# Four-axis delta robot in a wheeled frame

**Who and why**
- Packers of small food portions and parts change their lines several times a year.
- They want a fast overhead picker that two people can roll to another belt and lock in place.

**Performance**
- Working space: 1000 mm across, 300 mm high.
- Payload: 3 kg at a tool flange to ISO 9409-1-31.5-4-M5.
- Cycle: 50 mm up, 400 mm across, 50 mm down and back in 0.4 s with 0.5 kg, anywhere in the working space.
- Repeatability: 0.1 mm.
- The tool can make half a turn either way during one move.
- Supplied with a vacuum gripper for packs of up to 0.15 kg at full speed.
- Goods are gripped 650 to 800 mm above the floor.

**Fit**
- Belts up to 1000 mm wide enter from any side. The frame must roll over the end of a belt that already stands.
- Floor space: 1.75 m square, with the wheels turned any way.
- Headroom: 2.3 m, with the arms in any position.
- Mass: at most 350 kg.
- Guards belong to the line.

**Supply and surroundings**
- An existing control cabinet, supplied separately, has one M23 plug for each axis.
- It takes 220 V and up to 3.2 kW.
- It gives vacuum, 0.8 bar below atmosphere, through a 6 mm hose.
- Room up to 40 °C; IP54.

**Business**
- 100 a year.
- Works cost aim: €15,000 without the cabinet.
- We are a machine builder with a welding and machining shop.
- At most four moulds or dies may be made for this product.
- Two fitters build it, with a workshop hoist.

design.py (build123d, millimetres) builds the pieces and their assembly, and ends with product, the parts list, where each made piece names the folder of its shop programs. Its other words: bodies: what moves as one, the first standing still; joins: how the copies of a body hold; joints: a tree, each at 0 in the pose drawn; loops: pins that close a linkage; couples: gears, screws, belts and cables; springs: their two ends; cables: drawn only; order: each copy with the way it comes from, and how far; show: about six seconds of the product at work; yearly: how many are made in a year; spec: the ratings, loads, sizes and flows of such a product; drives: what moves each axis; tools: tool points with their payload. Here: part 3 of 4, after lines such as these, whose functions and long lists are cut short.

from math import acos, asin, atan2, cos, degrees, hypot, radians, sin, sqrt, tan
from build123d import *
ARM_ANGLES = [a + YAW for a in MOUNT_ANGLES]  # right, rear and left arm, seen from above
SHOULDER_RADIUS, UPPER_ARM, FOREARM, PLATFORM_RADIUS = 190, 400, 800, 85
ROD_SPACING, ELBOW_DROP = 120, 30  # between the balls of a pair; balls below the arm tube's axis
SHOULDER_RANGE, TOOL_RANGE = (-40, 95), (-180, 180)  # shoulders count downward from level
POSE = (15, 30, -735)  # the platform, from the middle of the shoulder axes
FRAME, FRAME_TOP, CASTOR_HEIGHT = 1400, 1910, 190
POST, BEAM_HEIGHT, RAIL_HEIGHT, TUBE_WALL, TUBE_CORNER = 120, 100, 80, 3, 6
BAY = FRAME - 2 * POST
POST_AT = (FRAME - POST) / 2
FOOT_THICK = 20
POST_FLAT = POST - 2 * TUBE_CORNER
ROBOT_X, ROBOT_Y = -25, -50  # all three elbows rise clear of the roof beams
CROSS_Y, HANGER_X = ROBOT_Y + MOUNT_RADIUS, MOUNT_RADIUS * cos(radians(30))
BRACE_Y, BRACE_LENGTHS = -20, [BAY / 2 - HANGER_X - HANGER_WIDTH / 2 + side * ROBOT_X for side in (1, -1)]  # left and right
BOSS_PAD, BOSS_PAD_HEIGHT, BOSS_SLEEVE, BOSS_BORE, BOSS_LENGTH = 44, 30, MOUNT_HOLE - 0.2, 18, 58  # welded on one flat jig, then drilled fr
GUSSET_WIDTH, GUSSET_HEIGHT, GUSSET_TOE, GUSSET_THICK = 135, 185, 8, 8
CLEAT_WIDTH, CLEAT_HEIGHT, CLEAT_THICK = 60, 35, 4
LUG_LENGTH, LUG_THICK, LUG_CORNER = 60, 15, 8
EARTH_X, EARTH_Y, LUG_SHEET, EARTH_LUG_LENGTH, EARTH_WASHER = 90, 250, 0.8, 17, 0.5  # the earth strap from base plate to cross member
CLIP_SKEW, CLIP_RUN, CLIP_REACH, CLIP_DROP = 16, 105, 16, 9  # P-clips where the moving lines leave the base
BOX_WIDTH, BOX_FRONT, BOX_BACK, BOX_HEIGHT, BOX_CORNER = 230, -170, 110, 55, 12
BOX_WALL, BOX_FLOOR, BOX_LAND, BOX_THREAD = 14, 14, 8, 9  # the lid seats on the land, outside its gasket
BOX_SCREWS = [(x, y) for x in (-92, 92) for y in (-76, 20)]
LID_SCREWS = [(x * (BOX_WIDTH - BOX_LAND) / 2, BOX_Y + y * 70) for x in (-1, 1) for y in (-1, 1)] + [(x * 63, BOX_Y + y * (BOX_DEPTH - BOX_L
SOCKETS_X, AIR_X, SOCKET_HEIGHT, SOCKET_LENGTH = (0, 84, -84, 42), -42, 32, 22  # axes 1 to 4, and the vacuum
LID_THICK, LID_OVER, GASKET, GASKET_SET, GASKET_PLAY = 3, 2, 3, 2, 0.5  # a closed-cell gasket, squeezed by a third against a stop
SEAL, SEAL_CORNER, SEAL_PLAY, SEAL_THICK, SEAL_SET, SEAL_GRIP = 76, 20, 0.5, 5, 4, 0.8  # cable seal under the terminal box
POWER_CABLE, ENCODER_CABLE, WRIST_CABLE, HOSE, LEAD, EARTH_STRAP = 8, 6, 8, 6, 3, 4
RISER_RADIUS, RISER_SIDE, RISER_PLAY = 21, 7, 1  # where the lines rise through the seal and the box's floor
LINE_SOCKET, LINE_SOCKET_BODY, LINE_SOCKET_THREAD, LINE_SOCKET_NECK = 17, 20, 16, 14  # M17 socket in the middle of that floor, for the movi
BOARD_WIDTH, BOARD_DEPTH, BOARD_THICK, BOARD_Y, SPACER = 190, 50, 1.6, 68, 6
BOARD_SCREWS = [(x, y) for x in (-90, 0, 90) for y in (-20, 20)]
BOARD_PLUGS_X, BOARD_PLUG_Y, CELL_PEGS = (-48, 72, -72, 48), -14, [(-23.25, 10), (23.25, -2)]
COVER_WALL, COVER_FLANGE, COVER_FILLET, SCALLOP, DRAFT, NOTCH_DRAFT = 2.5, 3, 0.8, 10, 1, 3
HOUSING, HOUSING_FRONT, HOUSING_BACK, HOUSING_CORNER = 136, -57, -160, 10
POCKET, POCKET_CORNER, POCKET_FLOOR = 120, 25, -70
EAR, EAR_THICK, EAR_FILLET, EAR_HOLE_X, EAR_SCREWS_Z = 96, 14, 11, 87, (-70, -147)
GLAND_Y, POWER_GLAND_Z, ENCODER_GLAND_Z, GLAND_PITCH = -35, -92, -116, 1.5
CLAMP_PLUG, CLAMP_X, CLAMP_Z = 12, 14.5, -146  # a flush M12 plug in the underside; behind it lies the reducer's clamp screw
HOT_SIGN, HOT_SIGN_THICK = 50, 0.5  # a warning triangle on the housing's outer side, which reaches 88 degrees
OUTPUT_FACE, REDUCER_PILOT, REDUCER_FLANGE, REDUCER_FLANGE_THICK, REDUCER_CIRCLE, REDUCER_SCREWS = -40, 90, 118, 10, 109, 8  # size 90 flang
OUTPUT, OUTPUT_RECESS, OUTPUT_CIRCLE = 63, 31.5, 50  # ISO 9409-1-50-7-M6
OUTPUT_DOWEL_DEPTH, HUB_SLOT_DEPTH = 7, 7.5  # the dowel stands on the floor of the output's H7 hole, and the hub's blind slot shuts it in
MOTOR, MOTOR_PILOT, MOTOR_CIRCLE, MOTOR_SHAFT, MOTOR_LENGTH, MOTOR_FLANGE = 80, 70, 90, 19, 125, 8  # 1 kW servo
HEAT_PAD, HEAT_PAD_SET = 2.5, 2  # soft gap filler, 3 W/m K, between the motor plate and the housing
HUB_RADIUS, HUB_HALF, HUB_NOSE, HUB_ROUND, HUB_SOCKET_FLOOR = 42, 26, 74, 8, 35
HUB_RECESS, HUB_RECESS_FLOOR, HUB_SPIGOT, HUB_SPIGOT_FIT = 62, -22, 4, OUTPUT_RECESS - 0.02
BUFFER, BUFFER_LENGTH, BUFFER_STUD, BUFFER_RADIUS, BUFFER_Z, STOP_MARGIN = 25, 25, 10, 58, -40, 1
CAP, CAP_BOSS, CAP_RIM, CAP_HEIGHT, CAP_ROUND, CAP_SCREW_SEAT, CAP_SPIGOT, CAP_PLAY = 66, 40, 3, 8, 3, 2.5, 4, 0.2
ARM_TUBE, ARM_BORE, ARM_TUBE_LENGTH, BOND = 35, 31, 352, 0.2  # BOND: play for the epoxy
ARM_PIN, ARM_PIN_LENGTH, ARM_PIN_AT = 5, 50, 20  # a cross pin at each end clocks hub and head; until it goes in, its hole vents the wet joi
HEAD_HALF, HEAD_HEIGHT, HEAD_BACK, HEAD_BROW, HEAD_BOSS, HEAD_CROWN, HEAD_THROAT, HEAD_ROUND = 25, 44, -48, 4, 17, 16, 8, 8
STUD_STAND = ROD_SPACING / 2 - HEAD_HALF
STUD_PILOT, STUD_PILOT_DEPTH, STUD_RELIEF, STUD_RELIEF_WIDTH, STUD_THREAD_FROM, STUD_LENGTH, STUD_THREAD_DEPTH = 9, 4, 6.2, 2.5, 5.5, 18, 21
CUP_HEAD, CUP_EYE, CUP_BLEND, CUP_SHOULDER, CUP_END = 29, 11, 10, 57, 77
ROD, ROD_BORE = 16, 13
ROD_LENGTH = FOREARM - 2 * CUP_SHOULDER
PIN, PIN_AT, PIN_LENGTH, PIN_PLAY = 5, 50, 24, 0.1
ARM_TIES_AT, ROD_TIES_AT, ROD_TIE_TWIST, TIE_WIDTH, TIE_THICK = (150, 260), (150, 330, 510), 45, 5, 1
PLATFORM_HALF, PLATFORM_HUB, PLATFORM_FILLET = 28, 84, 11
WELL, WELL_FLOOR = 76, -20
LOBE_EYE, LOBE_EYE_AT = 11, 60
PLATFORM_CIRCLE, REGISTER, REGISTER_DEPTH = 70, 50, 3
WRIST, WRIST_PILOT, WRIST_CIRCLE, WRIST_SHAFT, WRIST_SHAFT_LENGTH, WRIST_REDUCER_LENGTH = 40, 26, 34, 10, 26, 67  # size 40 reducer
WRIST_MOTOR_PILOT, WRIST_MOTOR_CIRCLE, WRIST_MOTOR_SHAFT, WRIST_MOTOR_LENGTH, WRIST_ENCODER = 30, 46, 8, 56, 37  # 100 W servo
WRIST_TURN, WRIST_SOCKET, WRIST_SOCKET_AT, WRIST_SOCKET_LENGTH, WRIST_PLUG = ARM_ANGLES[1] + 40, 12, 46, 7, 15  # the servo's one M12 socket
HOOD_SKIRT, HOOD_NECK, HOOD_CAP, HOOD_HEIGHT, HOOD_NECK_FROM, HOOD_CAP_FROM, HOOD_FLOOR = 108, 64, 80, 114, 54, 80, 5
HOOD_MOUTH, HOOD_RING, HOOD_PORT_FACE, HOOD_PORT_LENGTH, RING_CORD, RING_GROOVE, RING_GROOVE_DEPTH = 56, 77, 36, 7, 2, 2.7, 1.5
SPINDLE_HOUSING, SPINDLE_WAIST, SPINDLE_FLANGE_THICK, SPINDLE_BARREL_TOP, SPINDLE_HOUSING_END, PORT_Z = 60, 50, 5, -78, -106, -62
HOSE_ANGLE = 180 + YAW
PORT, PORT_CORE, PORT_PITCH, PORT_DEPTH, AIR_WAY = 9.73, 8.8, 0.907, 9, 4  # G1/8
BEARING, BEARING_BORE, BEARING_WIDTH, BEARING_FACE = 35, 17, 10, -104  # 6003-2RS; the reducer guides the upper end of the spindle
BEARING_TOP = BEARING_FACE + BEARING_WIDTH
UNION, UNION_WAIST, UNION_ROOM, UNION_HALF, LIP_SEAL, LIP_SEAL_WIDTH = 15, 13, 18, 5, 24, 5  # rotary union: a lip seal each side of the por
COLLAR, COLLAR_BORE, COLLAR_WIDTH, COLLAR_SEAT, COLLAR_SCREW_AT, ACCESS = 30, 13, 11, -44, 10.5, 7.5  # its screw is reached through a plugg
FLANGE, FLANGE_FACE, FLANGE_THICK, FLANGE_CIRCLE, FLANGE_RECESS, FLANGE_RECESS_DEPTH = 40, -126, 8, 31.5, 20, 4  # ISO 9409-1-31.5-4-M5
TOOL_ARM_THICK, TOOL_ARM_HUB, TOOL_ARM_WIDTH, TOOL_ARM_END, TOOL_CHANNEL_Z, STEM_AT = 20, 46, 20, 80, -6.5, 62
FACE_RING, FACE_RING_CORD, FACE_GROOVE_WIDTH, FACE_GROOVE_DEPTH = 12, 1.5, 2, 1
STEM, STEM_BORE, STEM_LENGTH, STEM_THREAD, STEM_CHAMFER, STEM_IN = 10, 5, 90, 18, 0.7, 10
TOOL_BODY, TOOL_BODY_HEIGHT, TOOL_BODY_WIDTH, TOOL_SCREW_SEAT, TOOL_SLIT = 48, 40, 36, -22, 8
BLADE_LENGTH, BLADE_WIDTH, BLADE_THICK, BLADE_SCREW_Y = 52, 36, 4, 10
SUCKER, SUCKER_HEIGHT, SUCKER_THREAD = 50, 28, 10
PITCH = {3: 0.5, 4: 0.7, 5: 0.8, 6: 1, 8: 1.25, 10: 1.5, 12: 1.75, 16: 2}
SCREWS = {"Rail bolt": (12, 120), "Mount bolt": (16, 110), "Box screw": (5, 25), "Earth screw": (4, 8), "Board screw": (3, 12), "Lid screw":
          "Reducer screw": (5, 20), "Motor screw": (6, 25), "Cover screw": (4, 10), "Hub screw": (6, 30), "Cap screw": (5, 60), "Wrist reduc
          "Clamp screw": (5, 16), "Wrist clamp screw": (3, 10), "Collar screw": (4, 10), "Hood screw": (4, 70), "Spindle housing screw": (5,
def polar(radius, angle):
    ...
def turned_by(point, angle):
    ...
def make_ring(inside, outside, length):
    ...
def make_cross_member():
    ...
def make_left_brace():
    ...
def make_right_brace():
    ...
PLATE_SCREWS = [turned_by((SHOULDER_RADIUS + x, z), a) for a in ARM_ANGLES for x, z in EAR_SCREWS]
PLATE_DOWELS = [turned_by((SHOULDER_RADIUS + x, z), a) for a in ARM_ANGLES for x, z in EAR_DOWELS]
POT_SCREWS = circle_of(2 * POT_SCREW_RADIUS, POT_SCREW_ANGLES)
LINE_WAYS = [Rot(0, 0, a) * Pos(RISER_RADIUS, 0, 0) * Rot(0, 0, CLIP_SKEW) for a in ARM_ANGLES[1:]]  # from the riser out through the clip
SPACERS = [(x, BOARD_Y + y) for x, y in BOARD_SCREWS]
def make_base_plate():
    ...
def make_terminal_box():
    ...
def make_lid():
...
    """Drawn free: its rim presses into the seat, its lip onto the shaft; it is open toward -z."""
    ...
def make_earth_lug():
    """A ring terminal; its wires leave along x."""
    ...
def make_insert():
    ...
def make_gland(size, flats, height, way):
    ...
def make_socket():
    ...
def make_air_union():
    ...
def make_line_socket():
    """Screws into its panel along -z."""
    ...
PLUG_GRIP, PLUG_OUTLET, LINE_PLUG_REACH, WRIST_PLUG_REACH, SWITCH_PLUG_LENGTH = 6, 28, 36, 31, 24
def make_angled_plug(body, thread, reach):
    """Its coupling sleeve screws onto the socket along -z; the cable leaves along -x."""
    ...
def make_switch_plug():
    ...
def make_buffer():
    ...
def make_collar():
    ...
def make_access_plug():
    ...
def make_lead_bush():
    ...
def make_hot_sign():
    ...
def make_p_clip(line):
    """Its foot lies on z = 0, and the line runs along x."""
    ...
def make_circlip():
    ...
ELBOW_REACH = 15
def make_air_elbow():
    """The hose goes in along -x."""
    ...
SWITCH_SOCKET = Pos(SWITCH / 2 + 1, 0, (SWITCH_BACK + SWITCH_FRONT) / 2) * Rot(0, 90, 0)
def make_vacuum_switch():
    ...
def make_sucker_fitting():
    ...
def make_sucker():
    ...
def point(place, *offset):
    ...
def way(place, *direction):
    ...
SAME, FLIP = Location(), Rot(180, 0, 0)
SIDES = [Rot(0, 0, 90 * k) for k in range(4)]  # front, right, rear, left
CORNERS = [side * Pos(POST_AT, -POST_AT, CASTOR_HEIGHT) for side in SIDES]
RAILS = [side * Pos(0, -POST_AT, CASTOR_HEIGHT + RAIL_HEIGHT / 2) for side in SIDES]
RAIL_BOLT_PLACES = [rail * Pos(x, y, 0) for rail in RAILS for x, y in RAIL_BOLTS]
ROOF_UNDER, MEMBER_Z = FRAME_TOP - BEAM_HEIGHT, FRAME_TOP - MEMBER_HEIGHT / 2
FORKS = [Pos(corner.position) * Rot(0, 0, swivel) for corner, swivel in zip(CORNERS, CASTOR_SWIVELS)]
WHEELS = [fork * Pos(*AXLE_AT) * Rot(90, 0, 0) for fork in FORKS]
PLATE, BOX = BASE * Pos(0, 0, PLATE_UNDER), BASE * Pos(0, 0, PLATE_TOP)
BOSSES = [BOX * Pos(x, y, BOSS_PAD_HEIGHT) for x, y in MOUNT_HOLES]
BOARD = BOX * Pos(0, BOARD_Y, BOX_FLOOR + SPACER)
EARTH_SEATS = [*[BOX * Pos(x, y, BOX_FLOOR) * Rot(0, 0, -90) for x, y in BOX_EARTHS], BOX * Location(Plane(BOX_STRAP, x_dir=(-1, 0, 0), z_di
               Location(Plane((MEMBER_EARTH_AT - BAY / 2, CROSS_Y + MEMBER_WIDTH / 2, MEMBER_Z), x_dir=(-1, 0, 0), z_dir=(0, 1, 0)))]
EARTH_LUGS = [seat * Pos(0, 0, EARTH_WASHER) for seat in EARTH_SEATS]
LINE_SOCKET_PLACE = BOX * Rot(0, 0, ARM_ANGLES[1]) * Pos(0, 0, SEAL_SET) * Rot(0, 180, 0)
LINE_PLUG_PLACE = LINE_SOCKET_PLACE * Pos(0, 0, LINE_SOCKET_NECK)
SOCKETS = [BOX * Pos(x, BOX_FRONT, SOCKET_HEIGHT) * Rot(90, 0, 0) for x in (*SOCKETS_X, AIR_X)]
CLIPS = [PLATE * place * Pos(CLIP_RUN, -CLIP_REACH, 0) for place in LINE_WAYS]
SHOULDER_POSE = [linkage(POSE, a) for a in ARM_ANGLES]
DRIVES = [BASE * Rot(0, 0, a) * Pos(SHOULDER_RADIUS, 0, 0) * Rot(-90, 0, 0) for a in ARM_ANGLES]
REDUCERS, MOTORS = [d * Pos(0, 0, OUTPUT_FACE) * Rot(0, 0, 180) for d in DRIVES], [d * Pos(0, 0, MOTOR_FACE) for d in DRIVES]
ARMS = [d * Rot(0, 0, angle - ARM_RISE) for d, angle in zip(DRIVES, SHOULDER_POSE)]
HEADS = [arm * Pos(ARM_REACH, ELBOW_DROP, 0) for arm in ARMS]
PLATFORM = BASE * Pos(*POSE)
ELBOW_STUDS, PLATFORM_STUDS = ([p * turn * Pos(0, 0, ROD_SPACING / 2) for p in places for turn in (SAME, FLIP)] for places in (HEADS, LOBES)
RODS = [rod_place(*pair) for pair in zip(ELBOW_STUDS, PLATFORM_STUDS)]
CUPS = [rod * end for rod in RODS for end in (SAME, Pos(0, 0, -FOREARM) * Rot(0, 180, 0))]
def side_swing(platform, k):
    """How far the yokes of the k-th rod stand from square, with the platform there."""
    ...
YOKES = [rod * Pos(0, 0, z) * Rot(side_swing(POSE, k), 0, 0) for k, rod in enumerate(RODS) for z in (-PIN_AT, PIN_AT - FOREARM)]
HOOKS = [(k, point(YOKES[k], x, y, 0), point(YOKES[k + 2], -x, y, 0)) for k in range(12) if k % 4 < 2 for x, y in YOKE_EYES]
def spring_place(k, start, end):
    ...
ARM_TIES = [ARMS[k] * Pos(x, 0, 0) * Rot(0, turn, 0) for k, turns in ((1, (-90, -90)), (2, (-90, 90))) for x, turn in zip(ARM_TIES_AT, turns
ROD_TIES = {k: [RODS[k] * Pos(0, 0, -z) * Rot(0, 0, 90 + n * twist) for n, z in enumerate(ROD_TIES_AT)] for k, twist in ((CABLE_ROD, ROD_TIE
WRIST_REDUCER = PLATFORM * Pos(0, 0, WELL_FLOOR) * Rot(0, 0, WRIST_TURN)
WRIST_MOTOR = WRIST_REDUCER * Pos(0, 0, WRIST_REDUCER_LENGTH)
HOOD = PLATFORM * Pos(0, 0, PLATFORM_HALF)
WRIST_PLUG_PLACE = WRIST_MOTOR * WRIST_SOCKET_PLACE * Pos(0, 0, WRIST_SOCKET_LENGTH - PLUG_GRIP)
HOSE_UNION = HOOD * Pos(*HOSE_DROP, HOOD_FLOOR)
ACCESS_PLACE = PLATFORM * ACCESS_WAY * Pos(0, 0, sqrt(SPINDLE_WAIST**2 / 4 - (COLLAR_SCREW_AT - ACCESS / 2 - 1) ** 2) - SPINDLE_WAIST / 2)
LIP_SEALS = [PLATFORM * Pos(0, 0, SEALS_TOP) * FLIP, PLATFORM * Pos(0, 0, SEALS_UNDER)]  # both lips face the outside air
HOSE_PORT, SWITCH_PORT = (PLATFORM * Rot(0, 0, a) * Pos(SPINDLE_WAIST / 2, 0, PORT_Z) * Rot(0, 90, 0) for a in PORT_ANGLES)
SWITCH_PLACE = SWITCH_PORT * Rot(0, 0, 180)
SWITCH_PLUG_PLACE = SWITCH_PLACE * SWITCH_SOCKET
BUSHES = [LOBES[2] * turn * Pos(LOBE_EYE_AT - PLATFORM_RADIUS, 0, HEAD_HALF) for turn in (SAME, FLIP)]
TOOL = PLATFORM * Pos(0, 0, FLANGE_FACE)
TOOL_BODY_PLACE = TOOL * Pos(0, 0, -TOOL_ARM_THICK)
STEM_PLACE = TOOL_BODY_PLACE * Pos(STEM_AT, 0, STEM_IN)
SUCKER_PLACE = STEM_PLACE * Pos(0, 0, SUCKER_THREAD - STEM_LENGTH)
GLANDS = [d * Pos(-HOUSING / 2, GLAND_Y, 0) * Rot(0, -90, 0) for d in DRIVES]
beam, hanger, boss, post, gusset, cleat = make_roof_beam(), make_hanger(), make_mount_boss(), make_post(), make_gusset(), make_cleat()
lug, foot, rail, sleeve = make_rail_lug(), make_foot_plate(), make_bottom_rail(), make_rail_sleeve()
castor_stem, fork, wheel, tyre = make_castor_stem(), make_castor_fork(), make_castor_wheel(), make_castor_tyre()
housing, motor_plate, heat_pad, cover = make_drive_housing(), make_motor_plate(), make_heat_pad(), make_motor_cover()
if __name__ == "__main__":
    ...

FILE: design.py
    reducer_housing, reducer_output, reducer_carrier, reducer_input = make_reducer_housing(), make_reducer_output(), make_reducer_carrier(), make_reducer_input()
    output_bearing, output_seal, input_bearing = make_ring(60.06, 80, 12), make_shaft_seal(OUTPUT, 80, 6), make_ring(30.06, 55, 13)
    motor_housing, motor_stator, motor_rotor, motor_brake, motor_encoder = make_motor_housing(), make_motor_stator(), make_motor_rotor(), make_motor_brake(), make_motor_encoder()
    front_bearing, rear_bearing, wrist_bearing = make_ring(20.06, 47, 14), make_ring(15.06, 35, 11), make_ring(12.06, 24, 6)
    hub, hub_cap, arm_tube, head = make_hub(), make_hub_cap(), make_arm_tube(), make_elbow_head()
    stud, cup, liner, yoke, spring, rod_tube = make_ball_stud(), make_cup(), make_liner(), make_spring_yoke(), make_spring(), make_ring(ROD_BORE, ROD, ROD_LENGTH)
    lip_seal, air_union, lead_bush, hot_sign = make_shaft_seal(UNION, LIP_SEAL, LIP_SEAL_WIDTH), make_air_union(), make_lead_bush(), make_hot_sign()
    gland_16, gland_12, socket, buffer = make_gland(16, 19, 25, 9), make_gland(12, 15, 22, 6.5), make_socket(), make_buffer()
    earth_lug, toothed_washer, sealing_washer, clamp_plug = make_earth_lug(), make_ring(4.3, 8, EARTH_WASHER), make_ring(5.7, 10, 1), make_set_screw(CLAMP_PLUG, 10)
    arm_tie, rod_tie, insert, spacer = make_tie(ARM_TUBE), make_tie(ROD), make_insert(), make_ring(3.2, 6, SPACER)
    big_washer, lock_nut, mount_washer = make_ring(13, 37, 3), make_nut(12, 18, 10.8, 3.6), make_ring(17, 30, 3)
    screw = {name: make_cap_screw(*size) for name, size in SCREWS.items()}
    dowel_8, dowel_6, arm_pin, pin = make_dowel(8, 28), make_dowel(6, 2 * OUTPUT_DOWEL_DEPTH), make_dowel(ARM_PIN, ARM_PIN_LENGTH), make_dowel(PIN, PIN_LENGTH)
    assembly = Compound(children=[
        *[side * Pos(0, -POST_AT, FRAME_TOP - BEAM_HEIGHT / 2) * beam for side in SIDES],  # Roof beam
        Pos(-BAY / 2, CROSS_Y, MEMBER_Z) * make_cross_member(),  # Cross member-1
        *[Pos(ROBOT_X + x, -BAY / 2, MEMBER_Z) * Rot(0, 0, 90) * hanger for x in (HANGER_X, -HANGER_X)],  # Hanger
        Pos(-BAY / 2, BRACE_Y, MEMBER_Z) * make_left_brace(),  # Left brace-1
        Pos(BAY / 2, BRACE_Y, MEMBER_Z) * Rot(0, 0, 180) * make_right_brace(),  # Right brace-1
        *[place * boss for place in BOSSES],  # Mount boss
        *[place * Pos(0, 0, FOOT_THICK) * post for place in CORNERS],  # Post
        *[side * Pos(BAY / 2, -POST_AT - POST_FLAT / 2, ROOF_UNDER) * Rot(90, 0, 0) * Rot(0, 0, 180) * Pos(0, 0, -GUSSET_THICK) * gusset for side in SIDES],  # Gusset
        *[side * Pos(-BAY / 2, -POST_AT, ROOF_UNDER - CLEAT_HEIGHT) * cleat for side in SIDES],  # Cleat
        *[place * Rot(0, 0, turn) * Pos(-BAY / 2, 0, RAIL_HEIGHT / 2) * lug for place in RAILS for turn in (0, 180)],  # Rail lug
        *[place * foot for place in CORNERS],  # Foot plate
        *[place * rail for place in RAILS],  # Bottom rail
        *[place * Pos(0, 0, -RAIL_HEIGHT / 2) * sleeve for place in RAIL_BOLT_PLACES],  # Rail sleeve
        *[place * Pos(0, 0, RAIL_HEIGHT / 2 + LUG_THICK) * big_washer for place in RAIL_BOLT_PLACES],  # Lug washer
        *[place * Pos(0, 0, RAIL_HEIGHT / 2 + LUG_THICK + 3) * screw["Rail bolt"] for place in RAIL_BOLT_PLACES],  # Rail bolt
        *[place * FLIP * Pos(0, 0, RAIL_HEIGHT / 2) * big_washer for place in RAIL_BOLT_PLACES],  # Rail washer
        *[place * FLIP * Pos(0, 0, RAIL_HEIGHT / 2 + 3) * lock_nut for place in RAIL_BOLT_PLACES],  # Rail nut
        *[place * castor_stem for place in CORNERS],  # Castor stem
        *[place * fork for place in FORKS],  # Castor fork
        *[place * wheel for place in WHEELS],  # Castor wheel
        *[place * tyre for place in WHEELS],  # Castor tyre
        *[place * Pos(0, 0, BOSS_LENGTH) * mount_washer for place in BOSSES],  # Mount washer
        *[place * Pos(0, 0, BOSS_LENGTH + 3) * screw["Mount bolt"] for place in BOSSES],  # Mount bolt
        PLATE * make_base_plate(),  # Base plate-1
        BOX * Pos(0, 0, (SEAL_SET - SEAL_THICK) / 2) * make_cable_seal(),  # Cable seal-1
        BOX * make_terminal_box(),  # Terminal box-1
        *[BOX * Pos(x, y, BOX_FLOOR) * sealing_washer for x, y in BOX_SCREWS],  # Sealing washer
        *[BOX * Pos(x, y, BOX_FLOOR + 1) * screw["Box screw"] for x, y in BOX_SCREWS],  # Box screw
        *[place * toothed_washer for place in EARTH_SEATS],  # Earth washer
        *[place * earth_lug for place in EARTH_LUGS],  # Earth lug
        *[place * Pos(0, 0, LUG_SHEET) * screw["Earth screw"] for place in EARTH_LUGS],  # Earth screw
        *[place * socket for place in SOCKETS[:-1]],  # Axis socket
        *[place * air_union for place in (SOCKETS[-1], HOSE_UNION)],  # Air union
        LINE_SOCKET_PLACE * make_line_socket(),  # Line socket-1
        LINE_PLUG_PLACE * make_angled_plug(LINE_SOCKET_BODY + 1, LINE_SOCKET, LINE_PLUG_REACH),  # Line plug-1
        *[BOX * Pos(x, y, BOX_FLOOR) * spacer for x, y in SPACERS],  # Board spacer
        BOARD * make_battery_board(),  # Battery board-1
        *[BOARD * Pos(x, y, BOARD_THICK) * screw["Board screw"] for x, y in BOARD_SCREWS],  # Board screw
        BOX * Pos(0, 0, BOX_HEIGHT - (GASKET_SET + GASKET) / 2) * make_lid_gasket(),  # Lid gasket-1
        BOX * Pos(0, 0, BOX_HEIGHT) * make_lid(),  # Lid-1
        *[BOX * Pos(x, y, BOX_HEIGHT + LID_THICK) * screw["Lid screw"] for x, y in LID_SCREWS],  # Lid screw
        PLATE * make_centre_cover(),  # Centre cover-1
        *[PLATE * Pos(x, y, -COVER_FLANGE) * FLIP * screw["Centre cover screw"] for x, y in POT_SCREWS],  # Centre cover screw
        CLIPS[0] * make_p_clip(WRIST_CABLE),  # Cable clip-1
        CLIPS[1] * make_p_clip(HOSE),  # Hose clip-1
        *[place * Pos(0, 0, -2) * FLIP * screw["Clip screw"] for place in CLIPS],  # Clip screw
        *[place * housing for place in DRIVES],  # Drive housing
        *[PLATE * Pos(x, y, -EAR_THICK + 1) * dowel_8 for x, y in PLATE_DOWELS],  # Housing dowel
        *[PLATE * Pos(x, y, -EAR_THICK) * FLIP * screw["Housing screw"] for x, y in PLATE_SCREWS],  # Housing screw
        *[place * Pos(POWER_GLAND_Z, 0, 0) * gland_16 for place in GLANDS],  # Power gland
        *[place * Pos(ENCODER_GLAND_Z, 0, 0) * gland_12 for place in GLANDS],  # Encoder gland
        *[place * seat * buffer for place in DRIVES for seat in BUFFER_SEATS],  # Stop buffer
        *[place * reducer_housing for place in REDUCERS],  # Reducer housing
        *[place * Pos(0, 0, -12.5) * output_seal for place in REDUCERS],  # Reducer seal
        *[place * Pos(0, 0, z) * output_bearing for place in REDUCERS for z in (-25, -39)],  # Output bearing
        *[place * Pos(0, 0, -99) * input_bearing for place in REDUCERS],  # Input bearing
        *[place * Pos(0, 0, OUTPUT_FACE) * reducer_output for place in ARMS],  # Reducer output
        *[place * reducer_carrier for place in REDUCERS],  # Reducer carrier
        *[place * reducer_input for place in REDUCERS],  # Reducer input
        *[place * Pos(x, y, POCKET_FLOOR - REDUCER_FLANGE_THICK) * FLIP * screw["Reducer screw"] for place in DRIVES for x, y in REDUCER_HOLES],  # Reducer screw
        *[place * REDUCER_CLAMP * screw["Clamp screw"] for place in REDUCERS],  # Clamp screw
        *[place * CLAMP_WAY * clamp_plug for place in DRIVES],  # Clamp plug
        *[place * SIGN_SEAT * hot_sign for place in DRIVES],  # Hot sign
        *[place * Pos(0, 0, HOUSING_BACK - (HEAT_PAD + HEAT_PAD_SET) / 2) * heat_pad for place in DRIVES],  # Heat pad
        *[place * motor_plate for place in MOTORS],  # Motor plate
        *[place * motor_housing for place in MOTORS],  # Motor housing
        *[place * motor_stator for place in MOTORS],  # Motor stator
        *[place * motor_rotor for place in MOTORS],  # Motor rotor
        *[place * Pos(0, 0, -18) * front_bearing for place in MOTORS],  # Motor front bearing
        *[place * Pos(0, 0, -99) * rear_bearing for place in MOTORS],  # Motor rear bearing
        *[place * motor_brake for place in MOTORS],  # Motor brake

        *[place * Pos(0, 0, -MOTOR_LENGTH) * motor_encoder for place in MOTORS],  # Motor encoder
        *[place * Pos(x, y, -MOTOR_FLANGE) * FLIP * screw["Motor screw"] for place in MOTORS for x, y in MOTOR_HOLES],  # Motor screw
        *[place * cover for place in MOTORS],  # Motor cover
        *[place * Pos(x, y, -COVER_FLANGE) * FLIP * screw["Cover screw"] for place in MOTORS for x, y in COVER_SCREWS],  # Cover screw
        *[place * hub for place in ARMS],  # Hub
        *[place * Pos(*HUB_DOWEL, OUTPUT_FACE - OUTPUT_DOWEL_DEPTH) * dowel_6 for place in ARMS],  # Hub dowel
        *[place * Pos(x, y, HUB_RECESS_FLOOR) * screw["Hub screw"] for place in ARMS for x, y in HUB_SCREWS],  # Hub screw
        *[place * Pos(0, 0, HUB_HALF) * hub_cap for place in ARMS],  # Hub cap
        *[place * Pos(0, 0, HUB_HALF + CAP_SCREW_SEAT) * screw["Cap screw"] for place in ARMS],  # Cap screw
        *[place * Pos(HUB_SOCKET_FLOOR, 0, 0) * Rot(0, 90, 0) * arm_tube for place in ARMS],  # Arm tube
        *[place * head for place in HEADS],  # Elbow head
        *[place * Pos(*at, -ARM_PIN_LENGTH / 2) * arm_pin for places in zip(ARMS, HEADS) for place, at in zip(places, (HUB_PIN, HEAD_PIN))],  # Arm pin
        *[place * arm_tie for place in ARM_TIES],  # Arm tie
        *[place * stud for place in ELBOW_STUDS + PLATFORM_STUDS],  # Ball stud
        *[place * Pos(0, 0, CUP_SHOULDER - FOREARM) * rod_tube for place in RODS],  # Rod tube
        *[place * cup for place in CUPS],  # Cup
        *[place * Rot(90, 0, 0) * liner for place in CUPS],  # Liner
        *[place * yoke for place in YOKES],  # Spring yoke
        *[place * Pos(-PIN_LENGTH / 2, 0, -PIN_AT) * Rot(0, 90, 0) * pin for place in CUPS],  # Spring pin
        *[spring_place(*hook) * spring for hook in HOOKS],  # Spring
        *[place * rod_tie for places in ROD_TIES.values() for place in places],  # Rod tie
        PLATFORM * make_platform(),  # Platform-1
        WRIST_REDUCER * make_wrist_reducer_housing(),  # Wrist reducer housing-1
        *[WRIST_REDUCER * Pos(0, 0, z) * wrist_bearing for z in (2, 14)],  # Wrist reducer bearing
        PLATFORM * Pos(0, 0, WELL_FLOOR) * make_wrist_reducer_output(),  # Wrist reducer output-1
        WRIST_REDUCER * make_wrist_reducer_input(),  # Wrist reducer input-1
        *[PLATFORM * Pos(x, y, REGISTER_DEPTH - PLATFORM_HALF) * FLIP * screw["Wrist reducer screw"] for x, y in WRIST_SCREWS],  # Wrist reducer screw
        WRIST_REDUCER * WRIST_CLAMP * screw["Wrist clamp screw"],  # Wrist clamp screw-1
        WRIST_MOTOR * make_wrist_motor_housing(),  # Wrist motor housing-1
        WRIST_MOTOR * make_wrist_motor_stator(),  # Wrist motor stator-1
        WRIST_MOTOR * make_wrist_motor_rotor(),  # Wrist motor rotor-1
        WRIST_MOTOR * Pos(0, 0, WRIST_MOTOR_LENGTH) * make_wrist_encoder(),  # Wrist encoder-1
        *[WRIST_MOTOR * Pos(x, y, 5) * screw["Wrist motor screw"] for x, y in WRIST_MOTOR_HOLES],  # Wrist motor screw
        HOOD * make_hood(),  # Hood-1
        HOOD * Pos(0, 0, RING_GROOVE_DEPTH / 2) * make_o_ring(HOOD_RING, RING_CORD),  # Hood ring-1
        HOOD * HOOD_PORT * Pos(0, 0, -HOOD_PORT_LENGTH / 2) * make_o_ring(WRIST_PLUG, RING_CORD),  # Plug ring-1
        *[HOOD * Pos(x, y, 0) * FLIP * insert for x, y in HOOD_SCREWS],  # Hood insert
        *[PLATFORM * Pos(x, y, SPINDLE_FLANGE_UNDER) * FLIP * screw["Hood screw"] for x, y in HOOD_SCREWS],  # Hood screw
        WRIST_PLUG_PLACE * make_angled_plug(WRIST_PLUG, WRIST_SOCKET, WRIST_PLUG_REACH),  # Wrist plug-1
        HOSE_UNION * Pos(0, 0, -HOOD_FLOOR) * FLIP * make_nut(12, 14, 4),  # Union nut-1
        PLATFORM * make_spindle_housing(),  # Spindle housing-1
        *[PLATFORM * Pos(x, y, SPINDLE_FLANGE_UNDER) * FLIP * screw["Spindle housing screw"] for x, y in SPINDLE_SCREWS],  # Spindle housing screw
        PLATFORM * make_spindle(),  # Spindle-1
        PLATFORM * COLLAR_PLACE * make_collar(),  # Collar-1
        PLATFORM * COLLAR_PLACE * COLLAR_CLAMP * screw["Collar screw"],  # Collar screw-1
        ACCESS_PLACE * make_access_plug(),  # Access plug-1
        PLATFORM * Pos(0, 0, BEARING_FACE) * make_ring(BEARING_BORE, 22.8, BEARING_WIDTH),  # Bearing inner ring-1
        PLATFORM * Pos(0, 0, BEARING_FACE) * make_ring(22.9, BEARING, BEARING_WIDTH),  # Bearing outer ring-1
        PLATFORM * Pos(0, 0, BEARING_TOP) * make_circlip(),  # Circlip-1
        *[place * lip_seal for place in LIP_SEALS],  # Lip seal
        PLATFORM * make_retainer(),  # Retainer-1
        *[PLATFORM * Pos(x, y, RETAINER_END) * FLIP * screw["Retainer screw"] for x, y in RETAINER_SCREWS],  # Retainer screw
        HOSE_PORT * make_air_elbow(),  # Air elbow-1
        SWITCH_PLACE * make_vacuum_switch(),  # Vacuum switch-1
        SWITCH_PLUG_PLACE * make_switch_plug(),  # Switch plug-1
        *[place * lead_bush for place in BUSHES],  # Lead bush
        TOOL * make_tool_arm(),  # Tool arm-1
        TOOL * Pos(0, 0, FLANGE_RECESS_DEPTH - 0.6) * make_o_ring(FACE_RING, FACE_RING_CORD),  # Tool ring-1
        TOOL * Pos(*FLANGE_DOWEL, -TOOL_ARM_THICK - 6) * make_dowel(5, 32),  # Tool dowel-1
        TOOL * Pos(TOOL_ARM_END, 0, TOOL_CHANNEL_Z) * Rot(0, 90, 0) * make_set_screw(8, 8),  # Channel plug-1
        TOOL_BODY_PLACE * make_tool_body(),  # Tool body-1
        *[TOOL_BODY_PLACE * Pos(x, y, TOOL_SCREW_SEAT) * FLIP * screw["Tool screw"] for x, y in FLANGE_SCREWS],  # Tool screw
        TOOL_BODY_PLACE * FINGER_FACE * make_blade(),  # Blade-1
        *[TOOL_BODY_PLACE * FINGER_FACE * Pos(x, y, BLADE_THICK) * screw["Blade screw"] for x, y in BLADE_SCREWS],  # Blade screw
        STEM_PLACE * make_stem(),  # Stem-1
        STEM_PLACE * Pos(0, 0, -STEM_IN) * FLIP * make_nut(STEM, 16, 5),  # Stem nut-1
        SUCKER_PLACE * make_sucker_fitting(),  # Sucker fitting-1
        SUCKER_PLACE * make_sucker(),  # Sucker-1
    ])


# ================================================================ product
def xyz(vector):
    return [round(c, 4) for c in vector]


def made(folder, material, finish, *threads):
    return {"folder": folder, "material": material, "finish": finish, **({"threads": list(threads)} if threads else {})}


def bought(name, finish, material, grams, *threads):
    return {"bought": name, "finish": finish, "material": material, "grams": grams, **({"threads": list(threads)} if threads else {})}


def standard(name, finish=None):
    return {"bought": name, **({"finish": finish} if finish else {})}


def thread(male, size, z0, z1, at=(0, 0), pitch=None, place=SAME):
    return {"male": male, "d": size, "pitch": pitch or PITCH[size], "from": xyz(point(place, *at, z0)), "to": xyz(point(place, *at, z1))}


def stud_threads(places):
    return [thread(False, 8, HEAD_HALF - STUD_PILOT_DEPTH, HEAD_HALF - STUD_THREAD_DEPTH, place=place * side) for place in places for side in (SAME, FLIP)]


def share(k, *names, each=1):
    """The copies of these pieces that go to the k-th corner, arm or rod."""
    return [f"{name}-{k * each + n + 1}" for name in names for n in range(each)]


def every(name, count):
    return share(0, name, each=count)


STEEL, ALUMINIUM, SHEET, STAINLESS, EPDM, FOAM = "mild steel S235", "aluminium 6061-T6", "aluminium 5052-H32", "stainless steel 420", "rubber EPDM", "foam"
POWDER, ANODISED, PALE, BRONZE, DARK = "#131314 paint", "#1a1a1c anodised", "#dccbce paint", "#8f8083 anodised", "#303033 anodised"
BLACK_STEEL, BLACK_PLASTIC, RUBBER = "blackened steel", "black plastic", "black rubber"
CASTOR = "swivel castor 150 mm with total-lock brake, 200 kg, M16 stem"
# The shoulder reducers are the reduced-backlash grade: where an arm hangs balanced, no weight keeps its gears on one flank
REDUCER, SERVO = "planetary reducer, size 90 flange output, 35:1, 1 arcmin, 140 N m rated, 250 N m peak", "AC servo motor 80 mm, 220 V 1 kW, 3.18 N m, for use up to 3500 rpm, IP65, thermal protector, 24 V brake, 23-bit absolute encoder"
WRIST_GEAR, WRIST_SERVO = "planetary reducer, size 40, 10:1, keyed shaft", "one-cable AC servo motor 40 mm, 220 V 100 W, 0.32 N m, thermal protector, absolute encoder"
SUCTION_CUP = f"bellows suction cup {SUCKER} mm, NBR, on an M10 x 1 fitting"
PORT_THREAD = thread(True, PORT, 0, -7, pitch=PORT_PITCH)

pieces = {
    "Roof beam": made("roof_beam", STEEL, POWDER),
    "Cross member": made("cross_member", STEEL, POWDER),
    "Hanger": made("hanger", STEEL, POWDER),
    "Left brace": made("left_brace", STEEL, POWDER),
    "Right brace": made("right_brace", STEEL, POWDER),
    "Mount boss": made("mount_boss", STEEL, POWDER),
    "Post": made("post", STEEL, POWDER),
    "Gusset": made("gusset", STEEL, POWDER),
    "Cleat": made("cleat", STEEL, POWDER),
    "Rail lug": made("rail_lug", STEEL, POWDER),
    "Foot plate": made("foot_plate", STEEL, POWDER),
    "Bottom rail": made("bottom_rail", STEEL, POWDER),
    "Rail sleeve": made("rail_sleeve", STEEL, POWDER),
    "Base plate": made("base_plate", STEEL, BLACK_STEEL),
    "Cable seal": made("cable_seal", EPDM, RUBBER),
    "Terminal box": made("terminal_box", ALUMINIUM, ANODISED),
    "Battery board": made("battery_board", "FR4", "green plastic"),
    "Lid gasket": made("lid_gasket", FOAM, RUBBER),
    "Lid": made("lid", SHEET, ANODISED),
    "Centre cover": made("centre_cover", "ABS", PALE),
    "Drive housing": made("drive_housing", ALUMINIUM, ANODISED),
    "Heat pad": made("heat_pad", "silicone", "grey rubber"),
    "Motor plate": made("motor_plate", ALUMINIUM, ANODISED),
    "Motor cover": made("motor_cover", "PC", PALE),
    "Hub": made("hub", ALUMINIUM, BRONZE),
    "Hub cap": made("hub_cap", ALUMINIUM, BRONZE),
    "Elbow head": made("elbow_head", ALUMINIUM, DARK, *stud_threads([SAME])),
    # The studs' 420 is bar that is sold quenched and tempered, 1.4021 +QT800 with a yield strength of 600 MPa
    "Ball stud": made("ball_stud", STAINLESS, BLACK_STEEL, thread(True, 8, -STUD_STAND - STUD_THREAD_FROM, -STUD_STAND - STUD_LENGTH)),
    "Cup": made("cup", ALUMINIUM, ANODISED),
    "Liner": made("liner", "acetal (POM)", BLACK_PLASTIC),
    "Spring yoke": made("spring_yoke", "acetal (POM)", BLACK_PLASTIC),
    "Spring": made("spring", "stainless steel 304", BLACK_STEEL),
    "Platform": made("platform", ALUMINIUM, ANODISED, *stud_threads(LOBE_PLACES)),
    "Hood": made("hood", "PA12", POWDER),
    "Spindle housing": made("spindle_housing", ALUMINIUM, ANODISED),
    "Spindle": made("spindle", STAINLESS, BLACK_STEEL),
    "Retainer": made("retainer", ALUMINIUM, ANODISED),
    "Tool arm": made("tool_arm", ALUMINIUM, ANODISED, thread(False, STEM, -TOOL_ARM_THICK, STEM_IN + 2 - TOOL_ARM_THICK, (STEM_AT, 0), 1)),
    "Tool body": made("tool_body", ALUMINIUM, ANODISED),
    "Blade": made("blade", SHEET, ANODISED),
    "Stem": made("stem", "alloy steel 42CrMo4", BLACK_STEEL, thread(True, STEM, 0, -STEM_THREAD, pitch=1), thread(True, STEM, -STEM_LENGTH, STEM_THREAD - STEM_LENGTH, pitch=1)),
    "Castor stem": bought(CASTOR, BLACK_STEEL, STEEL, 380, thread(True, 16, 0, 25)),
    "Castor fork": bought(CASTOR, BLACK_STEEL, STEEL, 950),
    "Castor wheel": bought(CASTOR, "white plastic", "PA6", 380),
    "Castor tyre": bought(CASTOR, RUBBER, "TPU", 170),
    "Reducer housing": bought(REDUCER, BLACK_STEEL, "alloy steel 42CrMo4", 1750, *[thread(False, 6, REDUCER_BACK, REDUCER_BACK + 15, at) for at in MOTOR_HOLES]),
    "Reducer seal": bought(REDUCER, RUBBER, "rubber NBR", 15),
    "Output bearing": bought(REDUCER, "steel", "bearing steel 100Cr6", 220),
    "Input bearing": bought(REDUCER, "steel", "bearing steel 100Cr6", 90),
    "Reducer output": bought(REDUCER, "steel", "alloy steel 42CrMo4", 950, *[thread(False, 6, 0, -15, at) for at in HUB_SCREWS]),
    "Reducer carrier": bought(REDUCER, "steel", "case-hardening steel 16MnCr5", 260),
    "Reducer input": bought(REDUCER, "steel", "case-hardening steel 16MnCr5", 200, thread(False, 5, -5.5, -20, place=REDUCER_CLAMP)),
    "Motor housing": bought(SERVO, ANODISED, "aluminium 6063-T6", 700),
    "Motor stator": bought(SERVO, "copper", "electrical steel M270-35A", 1150),
    "Motor rotor": bought(SERVO, "steel", "steel C45", 750),
    "Motor front bearing": bought(SERVO, "steel", "bearing steel 100Cr6", 105),
    "Motor rear bearing": bought(SERVO, "steel", "bearing steel 100Cr6", 45),
    "Motor brake": bought(SERVO, "zinc steel", STEEL, 550),
    "Motor encoder": bought(SERVO, BLACK_PLASTIC, "PA6-GF30", 120),
    "Wrist reducer housing": bought(WRIST_GEAR, BLACK_STEEL, "alloy steel 42CrMo4", 200, *[thread(False, 4, 0, 8, at) for at in WRIST_HOLES], *[thread(False, 4, WRIST_REDUCER_LENGTH, WRIST_REDUCER_LENGTH - 10, at) for at in WRIST_MOTOR_HOLES]),
    "Wrist reducer bearing": bought(WRIST_GEAR, "steel", "bearing steel 100Cr6", 11),
    "Wrist reducer output": bought(WRIST_GEAR, "steel", "alloy steel 42CrMo4", 95),
    "Wrist reducer input": bought(WRIST_GEAR, "steel", "case-hardening steel 16MnCr5", 45, thread(False, 3, -3.5, -12, place=WRIST_CLAMP)),
    "Wrist motor housing": bought(WRIST_SERVO, ANODISED, "aluminium 6063-T6", 120, thread(True, WRIST_SOCKET, WRIST_SOCKET_LENGTH - PLUG_GRIP, WRIST_SOCKET_LENGTH, pitch=1, place=WRIST_SOCKET_PLACE)),
    "Wrist motor stator": bought(WRIST_SERVO, "copper", "electrical steel M270-35A", 210),
    "Wrist motor rotor": bought(WRIST_SERVO, "steel", "steel C45", 85),
    "Wrist encoder": bought(WRIST_SERVO, BLACK_PLASTIC, "PA6-GF30", 45),
    "Arm tube": bought(f"carbon fibre tube {ARM_TUBE} x {ARM_BORE}, {ARM_TUBE_LENGTH} long, with two cross holes", BLACK_PLASTIC, "carbon fibre", 113),
    "Rod tube": bought(f"carbon fibre tube {ROD} x {ROD_BORE}, {ROD_LENGTH} long", BLACK_PLASTIC, "carbon fibre", 73),
    "Axis socket": bought("M23 hybrid servo socket, 630 V 30 A, keyed, M20 x 1.5", "nickel", "brass C360", 60, thread(True, 20, 0, -9, pitch=GLAND_PITCH)),
    "Line socket": bought("M17 hybrid servo socket, 250 V 8 A, keyed, M16 x 1.5", "nickel", "brass C360", 35, thread(True, LINE_SOCKET_THREAD, 0, -9, pitch=GLAND_PITCH),
                          thread(True, LINE_SOCKET, LINE_SOCKET_NECK, LINE_SOCKET_NECK + PLUG_GRIP, pitch=1)),
    "Line plug": bought("angled M17 hybrid servo plug, 250 V 8 A, keyed", BLACK_PLASTIC, "PBT-GF30", 45, thread(False, LINE_SOCKET, 0, PLUG_GRIP, pitch=1)),
    "Wrist plug": bought("angled M12 hybrid servo plug, 250 V 4 A, keyed, moulded with a branch lead", BLACK_PLASTIC, "PBT-GF30", 20, thread(False, WRIST_SOCKET, 0, PLUG_GRIP, pitch=1)),
    "Switch plug": bought("M8 sensor plug, 3 poles, 30 V 3 A, keyed", BLACK_PLASTIC, "PBT-GF30", 4, thread(False, 8, 0, PLUG_GRIP - 1, pitch=1)),
    "Air union": bought("push-in bulkhead union 6 mm, M12 x 1", "nickel", "brass C360", 16, thread(True, 12, 0, -10, pitch=1)),
    "Union nut": bought("bulkhead lock nut M12 x 1", "nickel", "brass C360", 2, thread(False, 12, 0, 4, pitch=1)),
    "Air elbow": bought("push-in elbow G1/8 to 6 mm", BLACK_PLASTIC, "PBT-GF30", 12, PORT_THREAD),
    "Vacuum switch": bought("dial vacuum switch 63 mm, 24 V PNP, G1/8 at the back", BLACK_PLASTIC, "ABS", 85, PORT_THREAD, thread(True, 8, 0, PLUG_GRIP - 1, pitch=1, place=SWITCH_SOCKET)),
    "Sucker fitting": bought(SUCTION_CUP, ANODISED, ALUMINIUM, 7, thread(False, STEM, 0, -SUCKER_THREAD, pitch=1)),
    "Sucker": bought(SUCTION_CUP, RUBBER, "rubber NBR", 16),
    "Stop buffer": bought(f"polyurethane bump stop {BUFFER} x {BUFFER_LENGTH}, 95 Shore A, M6 steel stud", RUBBER, "TPU", 20, thread(True, 6, 0, -BUFFER_STUD)),
    "Collar": bought(f"slit clamping collar {COLLAR_BORE} x {COLLAR} x {COLLAR_WIDTH}, M4", BLACK_STEEL, "steel C45", 45, thread(False, 4, -3.5, -12, place=COLLAR_CLAMP)),
    "Access plug": bought(f"push-in plug for a {ACCESS} mm hole", RUBBER, "TPE", 0.3),
    "Lead bush": bought(f"split push-in cable bush for an {LOBE_EYE} mm hole", RUBBER, "TPE", 0.6),
    "Hot sign": bought(f"hot-surface warning sign ISO 7010-W017, {HOT_SIGN} mm, self-adhesive aluminium, for 120 C", "#f4c300 paint", SHEET, 1.4),
    "Power gland": bought("nylon cable gland M16 x 1.5, 5 to 10 mm", BLACK_PLASTIC, "PA6", 7, thread(True, 16, 0, -8, pitch=GLAND_PITCH)),
    "Encoder gland": bought("nylon cable gland M12 x 1.5, 3 to 6.5 mm", BLACK_PLASTIC, "PA6", 4, thread(True, 12, 0, -8, pitch=GLAND_PITCH)),
    "Cable clip": bought("P-clip 8 mm, M5", BLACK_PLASTIC, "PA6", 4),
    "Hose clip": bought("P-clip 6 mm, M5", BLACK_PLASTIC, "PA6", 4),
    "Earth lug": bought("crimp ring terminal M4, 1.5 to 4 mm2", "zinc steel", "copper", 1.5),
    "Earth washer": bought("serrated lock washer DIN 6798 A 4.3", "zinc steel", "spring steel", 0.1),
    "Sealing washer": bought("bonded sealing washer M5, 5.7 x 10 x 1", "zinc steel", STEEL, 0.4),
    "Arm tie": bought("double-loop cable tie 5 x 200", BLACK_PLASTIC, "PA6", 1),
    "Rod tie": bought("double-loop cable tie 5 x 140", BLACK_PLASTIC, "PA6", 0.6),
    "Board spacer": bought("nylon spacer 6 x 3.2, 6 long", "white plastic", "PA6", 0.2),
    "Circlip": bought("circlip DIN 471 17 x 1", BLACK_STEEL, "spring steel", 0.8),
    "Lip seal": bought(f"rotary shaft seal {UNION} x {LIP_SEAL} x {LIP_SEAL_WIDTH}, NBR, greased", RUBBER, "rubber NBR", 3),
    "Lug washer": bought("large washer ISO 7093 M12", BLACK_STEEL, STEEL, 22),
    "Rail washer": bought("large washer ISO 7093 M12", BLACK_STEEL, STEEL, 22),
    "Rail nut": standard("ISO7040 M12", BLACK_STEEL),
    "Mount washer": standard("ISO7089 M16", BLACK_STEEL),
    "Housing dowel": standard("ISO2338 8x28"),
    "Hub dowel": standard(f"ISO2338 6x{2 * OUTPUT_DOWEL_DEPTH}"),
    "Arm pin": standard(f"ISO2338 {ARM_PIN}x{ARM_PIN_LENGTH}", BLACK_STEEL),
    "Spring pin": standard(f"ISO2338 {PIN}x{PIN_LENGTH}", BLACK_STEEL),
    "Tool dowel": standard("ISO2338 5x32"),
    "Bearing inner ring": standard("BEARING 6003"),
    "Bearing outer ring": standard("BEARING 6003"),
    "Plug ring": standard(f"ORING {WRIST_PLUG}x{RING_CORD}"),
    "Hood ring": standard(f"ORING {HOOD_RING}x{RING_CORD}"),
    "Tool ring": standard(f"ORING {FACE_RING}x{FACE_RING_CORD}"),
    "Hood insert": standard("INSERT M4x8"),
    "Clamp plug": standard("ISO4026 M12x10", BLACK_STEEL),
    "Channel plug": standard("ISO4026 M8x8", BLACK_STEEL),
    "Stem nut": standard("ISO4035 M10x1", BLACK_STEEL),
    **{name: standard(f"ISO4762 M{size}x{length}", "zinc steel" if name in ("Housing screw", "Earth screw") else BLACK_STEEL) for name, (size, length) in SCREWS.items()},
}

# ---------------------------------------------------------------- what moves, and what holds together
ARM_BODIES, ROD_BODIES = [f"arm {k + 1}" for k in range(3)], [f"rod {k + 1}" for k in range(6)]
SHOULDERS, YOKE_BODIES = [f"shoulder {k + 1}" for k in range(3)], [f"yoke {k + 1}" for k in range(12)]
TIES_ON_ARM = [[], share(0, "Arm tie", each=2), share(1, "Arm tie", each=2)]
TIES_ON_ROD = {rod: share(k, "Rod tie", each=len(ROD_TIES_AT)) for k, rod in enumerate(ROD_TIES)}
PLATFORM_BALLS = share(1, "Ball stud", each=6)
WRIST_GEAR_CASE = ["Wrist reducer housing-1", *every("Wrist reducer bearing", 2)]
WRIST_SERVO_CASE = share(0, "Wrist motor housing", "Wrist motor stator", "Wrist encoder")
TOOL_COPIES = [*share(0, "Tool arm", "Tool ring", "Tool dowel", "Channel plug", "Tool body", "Blade", "Stem", "Stem nut", "Sucker fitting", "Sucker"), *every("Tool screw", 4), *every("Blade screw", 2)]

bodies = {"frame": ["Post-1"]}
for k in range(4):
    bodies[f"fork {k + 1}"] = share(k, "Castor fork")
    bodies[f"wheel {k + 1}"] = share(k, "Castor wheel", "Castor tyre")
for k, body in enumerate(ARM_BODIES):
    bodies[body] = [*share(k, "Hub", "Reducer output", "Hub dowel", "Hub cap", "Cap screw", "Arm tube", "Elbow head"), *share(k, "Hub screw", each=len(HUB_SCREWS)), *share(k, "Ball stud", "Arm pin", each=2), *TIES_ON_ARM[k]]
    bodies[f"carrier {k + 1}"] = share(k, "Reducer carrier")
    bodies[f"rotor {k + 1}"] = share(k, "Motor rotor", "Reducer input", "Clamp screw")
for k, body in enumerate(ROD_BODIES):
    bodies[body] = [*share(k, "Rod tube"), *share(k, "Cup", "Liner", "Spring pin", each=2), *TIES_ON_ROD.get(k, [])]
for k, body in enumerate(YOKE_BODIES):
    bodies[body] = share(k, "Spring yoke")
bodies["platform"] = [*share(0, "Platform", "Hood", "Hood ring", "Plug ring", "Wrist plug", "Union nut", "Spindle housing", "Access plug", "Bearing outer ring", "Retainer", "Air elbow", "Vacuum switch", "Switch plug"),
                      "Air union-2", *PLATFORM_BALLS, *WRIST_GEAR_CASE, *WRIST_SERVO_CASE,
                      *share(0, "Wrist reducer screw", "Wrist motor screw", "Retainer screw", each=4), *share(0, "Hood insert", "Hood screw", "Spindle housing screw", each=3), *share(0, "Lip seal", "Lead bush", each=2)]
bodies["tool"] = [*share(0, "Spindle", "Wrist reducer output", "Collar", "Collar screw", "Bearing inner ring", "Circlip"), *TOOL_COPIES]
bodies["wrist rotor"] = share(0, "Wrist motor rotor", "Wrist reducer input", "Wrist clamp screw")

# The sawn ends of posts, beams, cross member, hangers and braces are MAG-welded all round, and the outer seams dressed flush before coating
welds = [("Cross member-1", "Roof beam-2"), ("Cross member-1", "Roof beam-4"), ("Mount boss-1", "Hanger-1"), ("Mount boss-2", "Cross member-1"), ("Mount boss-3", "Hanger-2")]
welds += [("Left brace-1", "Roof beam-4"), ("Left brace-1", "Hanger-2"), ("Right brace-1", "Roof beam-2"), ("Right brace-1", "Hanger-1")]
welds += [(hanger, other) for hanger in every("Hanger", 2) for other in ("Roof beam-1", "Cross member-1")]
for k in range(4):
    (beam_name, post_name, rail_name), left_post, next_beam = share(k, "Roof beam", "Post", "Bottom rail"), f"Post-{(k - 1) % 4 + 1}", f"Roof beam-{(k + 1) % 4 + 1}"
    welds += [(beam_name, next_beam), (post_name, beam_name), (post_name, next_beam), (f"Foot plate-{k + 1}", post_name), *zip(share(k, "Rail lug", each=2), (left_post, post_name))]
    welds += [(f"Gusset-{k + 1}", post_name), (f"Gusset-{k + 1}", beam_name), (f"Cleat-{k + 1}", left_post), (f"Cleat-{k + 1}", beam_name), *[(name, rail_name) for name in share(k, "Rail sleeve", each=4)]]
# The two cups of a rod cure on the two balls of a length gauge, with their faces on its flat; that sets the 800 mm and turns both mouths one way
glued = [(f"Arm tube-{k + 1}", name) for k in range(3) for name in share(k, "Hub", "Elbow head")] + [(f"Rod tube-{k + 1}", name) for k in range(6) for name in share(k, "Cup", each=2)]
glued += list(zip(every("Hot sign", 3), every("Drive housing", 3)))
pressed = [(name, f"Cup-{k + 1}") for k in range(12) for name in share(k, "Liner", "Spring pin")] + [(name, "Base plate-1") for name in every("Housing dowel", 6)]
pressed += [pair for k in range(3) for pair in zip(share(k, "Arm pin", each=2), share(k, "Hub", "Elbow head"))] + [(name, "Platform-1") for name in every("Lead bush", 2)]
pressed += [("Tool dowel-1", "Tool arm-1"), ("Bearing inner ring-1", "Spindle-1"), *[(name, "Spindle housing-1") for name in (*every("Lip seal", 2), "Access plug-1")], *[(name, "Hood-1") for name in every("Hood insert", 3)]]
clamped = [share(k, "Reducer input", "Motor rotor") for k in range(3)] + [("Wrist reducer input-1", "Wrist motor rotor-1"), ("Collar-1", "Spindle-1"), ("Spindle-1", "Wrist reducer output-1")]
tied = [(name, f"Arm tube-{k + 1}") for k, names in enumerate(TIES_ON_ARM) for name in names] + [(name, f"Rod tube-{k + 1}") for k, names in TIES_ON_ROD.items() for name in names]
joins = [[*pair, how] for how, pairs in (("weld", welds), ("glue", glued), ("press", pressed), ("clamp", clamped), ("tie", tied), ("snap", [("Circlip-1", "Spindle-1")])) for pair in pairs]


def joint(name, kind, on, moves, place, **more):
    return {"name": name, "type": kind, "on": on, "moves": moves, "at": xyz(place.position), "axis": xyz(way(place, 0, 0, 1)), **more}


BALL_RANGE = {"tilt": [-70, 70], "lean": [-70, 70], "turn": [-30, 30]}
# Each shoulder has its whole range while the other two follow it; the controller keeps the platform in a cylinder 1000 across, 600 to 900 below the shoulders
# A cycle of 400 by 50 mm in 0.4 s with 0.5 kg asks 170 N m at the peak and 100 rms in the middle of that cylinder; at its rim 200 and 115, so there it runs non-stop in 0.42 s.
joints, couples, drives = [], [], []
for k, (name, drive, pose) in enumerate(zip(SHOULDERS, DRIVES, SHOULDER_POSE)):
    carrier, rotor = f"carrier {k + 1}", f"rotor {k + 1}"
    joints += [joint(name, "hinge", "frame", ARM_BODIES[k], drive, range=[round(end - pose, 1) for end in SHOULDER_RANGE]), joint(carrier, "hinge", "frame", carrier, drive), joint(rotor, "hinge", "frame", rotor, drive)]
    couples += [{"follows": carrier, "drive": name, "ratio": SECOND_RATIO, "between": share(k, "Reducer carrier", "Reducer output"), "unit": True},
                {"follows": rotor, "drive": carrier, "ratio": FIRST_RATIO, "between": share(k, "Reducer input", "Reducer carrier"), "unit": True}]
    drives.append({"joint": name, "by": share(k, "Motor stator", "Motor rotor"), "rated": 105, "peak": 250, "speed": 600, "brake": True})
joints += [joint(f"elbow {k + 1}", "ball", ARM_BODIES[k // 2], ROD_BODIES[k], place, range=BALL_RANGE) for k, place in enumerate(RODS)]
YOKE_POSE = [side_swing(POSE, k // 2) for k in range(12)]
joints += [joint(name, "hinge", ROD_BODIES[k // 2], name, YOKES[k] * Rot(0, 90, 0), range=[round(end - YOKE_POSE[k], 1) for end in (-YOKE_SWING, YOKE_SWING)]) for k, name in enumerate(YOKE_BODIES)]
joints += [joint("platform ball", "ball", ROD_BODIES[0], "platform", CUPS[1], range=BALL_RANGE), joint("axis 4", "hinge", "platform", "tool", TOOL, range=list(TOOL_RANGE)), joint("wrist rotor", "hinge", "platform", "wrist rotor", WRIST_MOTOR)]
couples.append({"follows": "wrist rotor", "drive": "axis 4", "ratio": WRIST_RATIO, "between": share(0, "Wrist reducer input", "Wrist reducer output"), "unit": True})
drives.append({"joint": "axis 4", "by": share(0, "Wrist motor stator", "Wrist motor rotor"), "rated": 3, "peak": 8, "speed": 1800})
for k, (fork_place, wheel_place) in enumerate(zip(FORKS, WHEELS), 1):
    joints += [joint(f"swivel {k}", "hinge", "frame", f"fork {k}", fork_place), joint(f"wheel {k}", "hinge", f"fork {k}", f"wheel {k}", wheel_place)]
loops = [{"between": [ROD_BODIES[k], "platform"], "type": "ball", "at": xyz(PLATFORM_STUDS[k].position), "axis": xyz(way(RODS[k], 0, 0, 1))} for k in range(1, 6)]
springs = [{"copy": f"Spring-{n}", "from": [YOKE_BODIES[k], xyz(start)], "to": [YOKE_BODIES[k + 2], xyz(end)]} for n, (k, start, end) in enumerate(HOOKS, 1)]


# ---------------------------------------------------------------- cables and hose
def on(body, place, *corners):
    return [(body, point(place, *corner)) for corner in corners]


def line(size, finish, *runs, bend=3.1):
    """Laid straight from corner to corner, and bent at each to so many diameters."""
    corners = [corner for run in runs for corner in run]
    ways = [(b[1] - a[1]).normalized() for a, b in zip(corners, corners[1:])]
    through = [(*corners[0], ways[0])]
    for (body, corner), before, after in zip(corners[1:], ways, ways[1:]):
        reach = bend * size * tan(radians(before.get_angle(after)) / 2)
        through += [(body, corner - before * reach, before), (body, corner + after * reach, after)]
    return {"d": size, "finish": finish, "through": [[body, xyz(at), xyz(along)] for body, at, along in through + [(*corners[-1], ways[-1])]]}

def to_riser(socket_x, pin_at, riser):
    """From the back of a socket, across the terminal box; lines to the middle and the rear risers cross over the others."""
    x, z, level = socket_x + pin_at[0], SOCKET_HEIGHT + pin_at[1], UPPER_LEVEL if riser[1] > RISER_RADIUS / 2 or not any(riser) else LOWER_LEVEL
    return on("frame", BOX, (x, SOCKET_BACK, z), (x, SOCKET_BACK + 12, z), (x, SOCKET_BACK + 52, level), (*riser, level))


def to_gland(k, riser, gland_z):
    """From a riser down into the centre cover, and out through its notch."""
    along, across = turned_by(riser, -ARM_ANGLES[k])
    x = along - SHOULDER_RADIUS
    return on("frame", DRIVES[k], (x, GLAND_Y, across), (x + (across - gland_z) / tan(radians(60)), GLAND_Y, gland_z))


def down_arm(k, rod, *ties):
    """Through the P-clip, past the shoulder's axis, along the upper arm, round the outside of the elbow's ball, and down a rod to its inner side, on past the last tie."""
    side, out = tie_reach(ARM_TUBE), -1 if rod % 2 else 1
    clip = on("frame", PLATE * LINE_WAYS[k - 1], (CLIP_RUN - 20, 0, -CLIP_DROP), (CLIP_RUN + 25, 0, -CLIP_DROP))
    arm = on("frame", DRIVES[k], (-10, 0, 58)) + on(ARM_BODIES[k], ARMS[k], (70, 0, 52), (ARM_TIES_AT[0] - 25, 0, side), *ties, (ARM_TIES_AT[1] + 30, 0, out * side))
    elbow = on(ARM_BODIES[k], HEADS[k], (-40, -ELBOW_DROP, out * (ROD_SPACING / 2 + ELBOW_LOOP))) + on(ROD_BODIES[rod], RODS[rod], (0, ELBOW_LOOP, -20))
    ties = [corner for tie, run in zip(ROD_TIES[rod], (25, 25, SLACK_RUN)) for corner in on(ROD_BODIES[rod], tie, (tie_reach(ROD), 0, 25), (tie_reach(ROD), 0, -run))]
    return clip + arm + elbow + ties


def to_board(socket_x, side, plug_x):
    x, z, floor, plug_y, plug_z = socket_x + side, SOCKET_HEIGHT - 3.5, BOX_FLOOR + LEAD, BOARD_Y + BOARD_PLUG_Y - 4, BOX_FLOOR + SPACER + BOARD_THICK + 3
    return on("frame", BOX, (x, SOCKET_BACK, z), (x, SOCKET_BACK + 10, z), (x, SOCKET_BACK + 30, floor), (plug_x, SOCKET_BACK + 90, floor), (plug_x, plug_y - 35, floor), (plug_x, plug_y - 15, plug_z), (plug_x, plug_y, plug_z))


def at_lug(k, *runs):
    """Points on the axis of a ring terminal's barrel, so far from its mouth."""
    return on("frame", EARTH_LUGS[k], *[(EARTH_LUG_LENGTH + run, 0, 3) for run in runs])


# Electrics. The cabinet, which is left out, takes 220 V 16 A or 380 V and holds the controller, four servo drives, a 24 V 5 A supply and the two-channel
# safety relay: its stop buttons and the pendant's enabling switch brake the motors, then cut the drives' torque and the brakes' 24 V. Each drive has a breaker,
# and trips on its motor's overload or thermal protector, which reports through the encoder. One keyed M23 socket serves each axis.
# - Axes 1 to 3: 220 V from a 1 kW drive each, 5 A rated and limited to 12 A, and 24 V 0.4 A from the drive's brake output: power cable, 4 G 0.75 + 2 x 0.25 mm2.
#   Encoder: 5 V 0.15 A from the drive, serial data and the 3.6 V backup: encoder cable, 3 screened pairs.
# - Axis 4: 220 V from a 100 W drive, 1.1 A rated and 3.3 A peak; its encoder as above; 24 V 0.05 A and one PNP input for the vacuum switch. A fixed lead goes to the
#   socket in the box's floor. From there one high-flex hybrid cable, 4 G 0.34 mm2 + 4 screened pairs, runs to the servo's socket, and its moulded branch to the
#   switch. It has a plug at each end, and is changed without opening box or hood.
# - Backup: 3.6 V, 60 uA for each encoder, from the lithium cell on the battery board, by one lead to each socket; 0.1 F each holds the count for 15 minutes of a cell change.
# - Earth: each motor by its cable; 1.5 mm2 from each socket to a screw of its own in the terminal box; 4 mm2 from the box to the base plate, and from there to the frame.
#   Each lug lies on a serrated washer, on bare metal.
# - Vacuum, -0.8 bar from the cabinet's ejector, whose valve also blows off: union, 6 mm hose, union on the hood, a short fixed loop, spindle housing, hollow spindle,
#   tool arm, stem and suction cup.
FLEX_BEND, LOWER_LEVEL, UPPER_LEVEL, SOCKET_BACK, EARTH_WIRE = 3.6, 39, 48, BOX_FRONT + SOCKET_LENGTH, "green rubber"
SOCKET_PINS = [((4, 2), (-4, 2)), ((0, 4), (0, -4)), ((0, -4), (0, 4))]  # power and encoder, from the socket's middle
ENCODER_PLUG, ELBOW_LOOP, HOSE_LOOP_Z = (-43.5, 0), 45, PORT_Z - 45
HOSE_MOUTH, UNDER_ARM = polar(SPINDLE_WAIST / 2 + ELBOW_REACH, HOSE_ANGLE), tie_reach(ARM_TUBE)
# From the last tie to the platform the cable has 380 free and the hose 350; at the top far rim of the working space they need 345 and 330
SLACK_RUN, HOSE_RISE, PLUG_RISE = 130, 110, 45
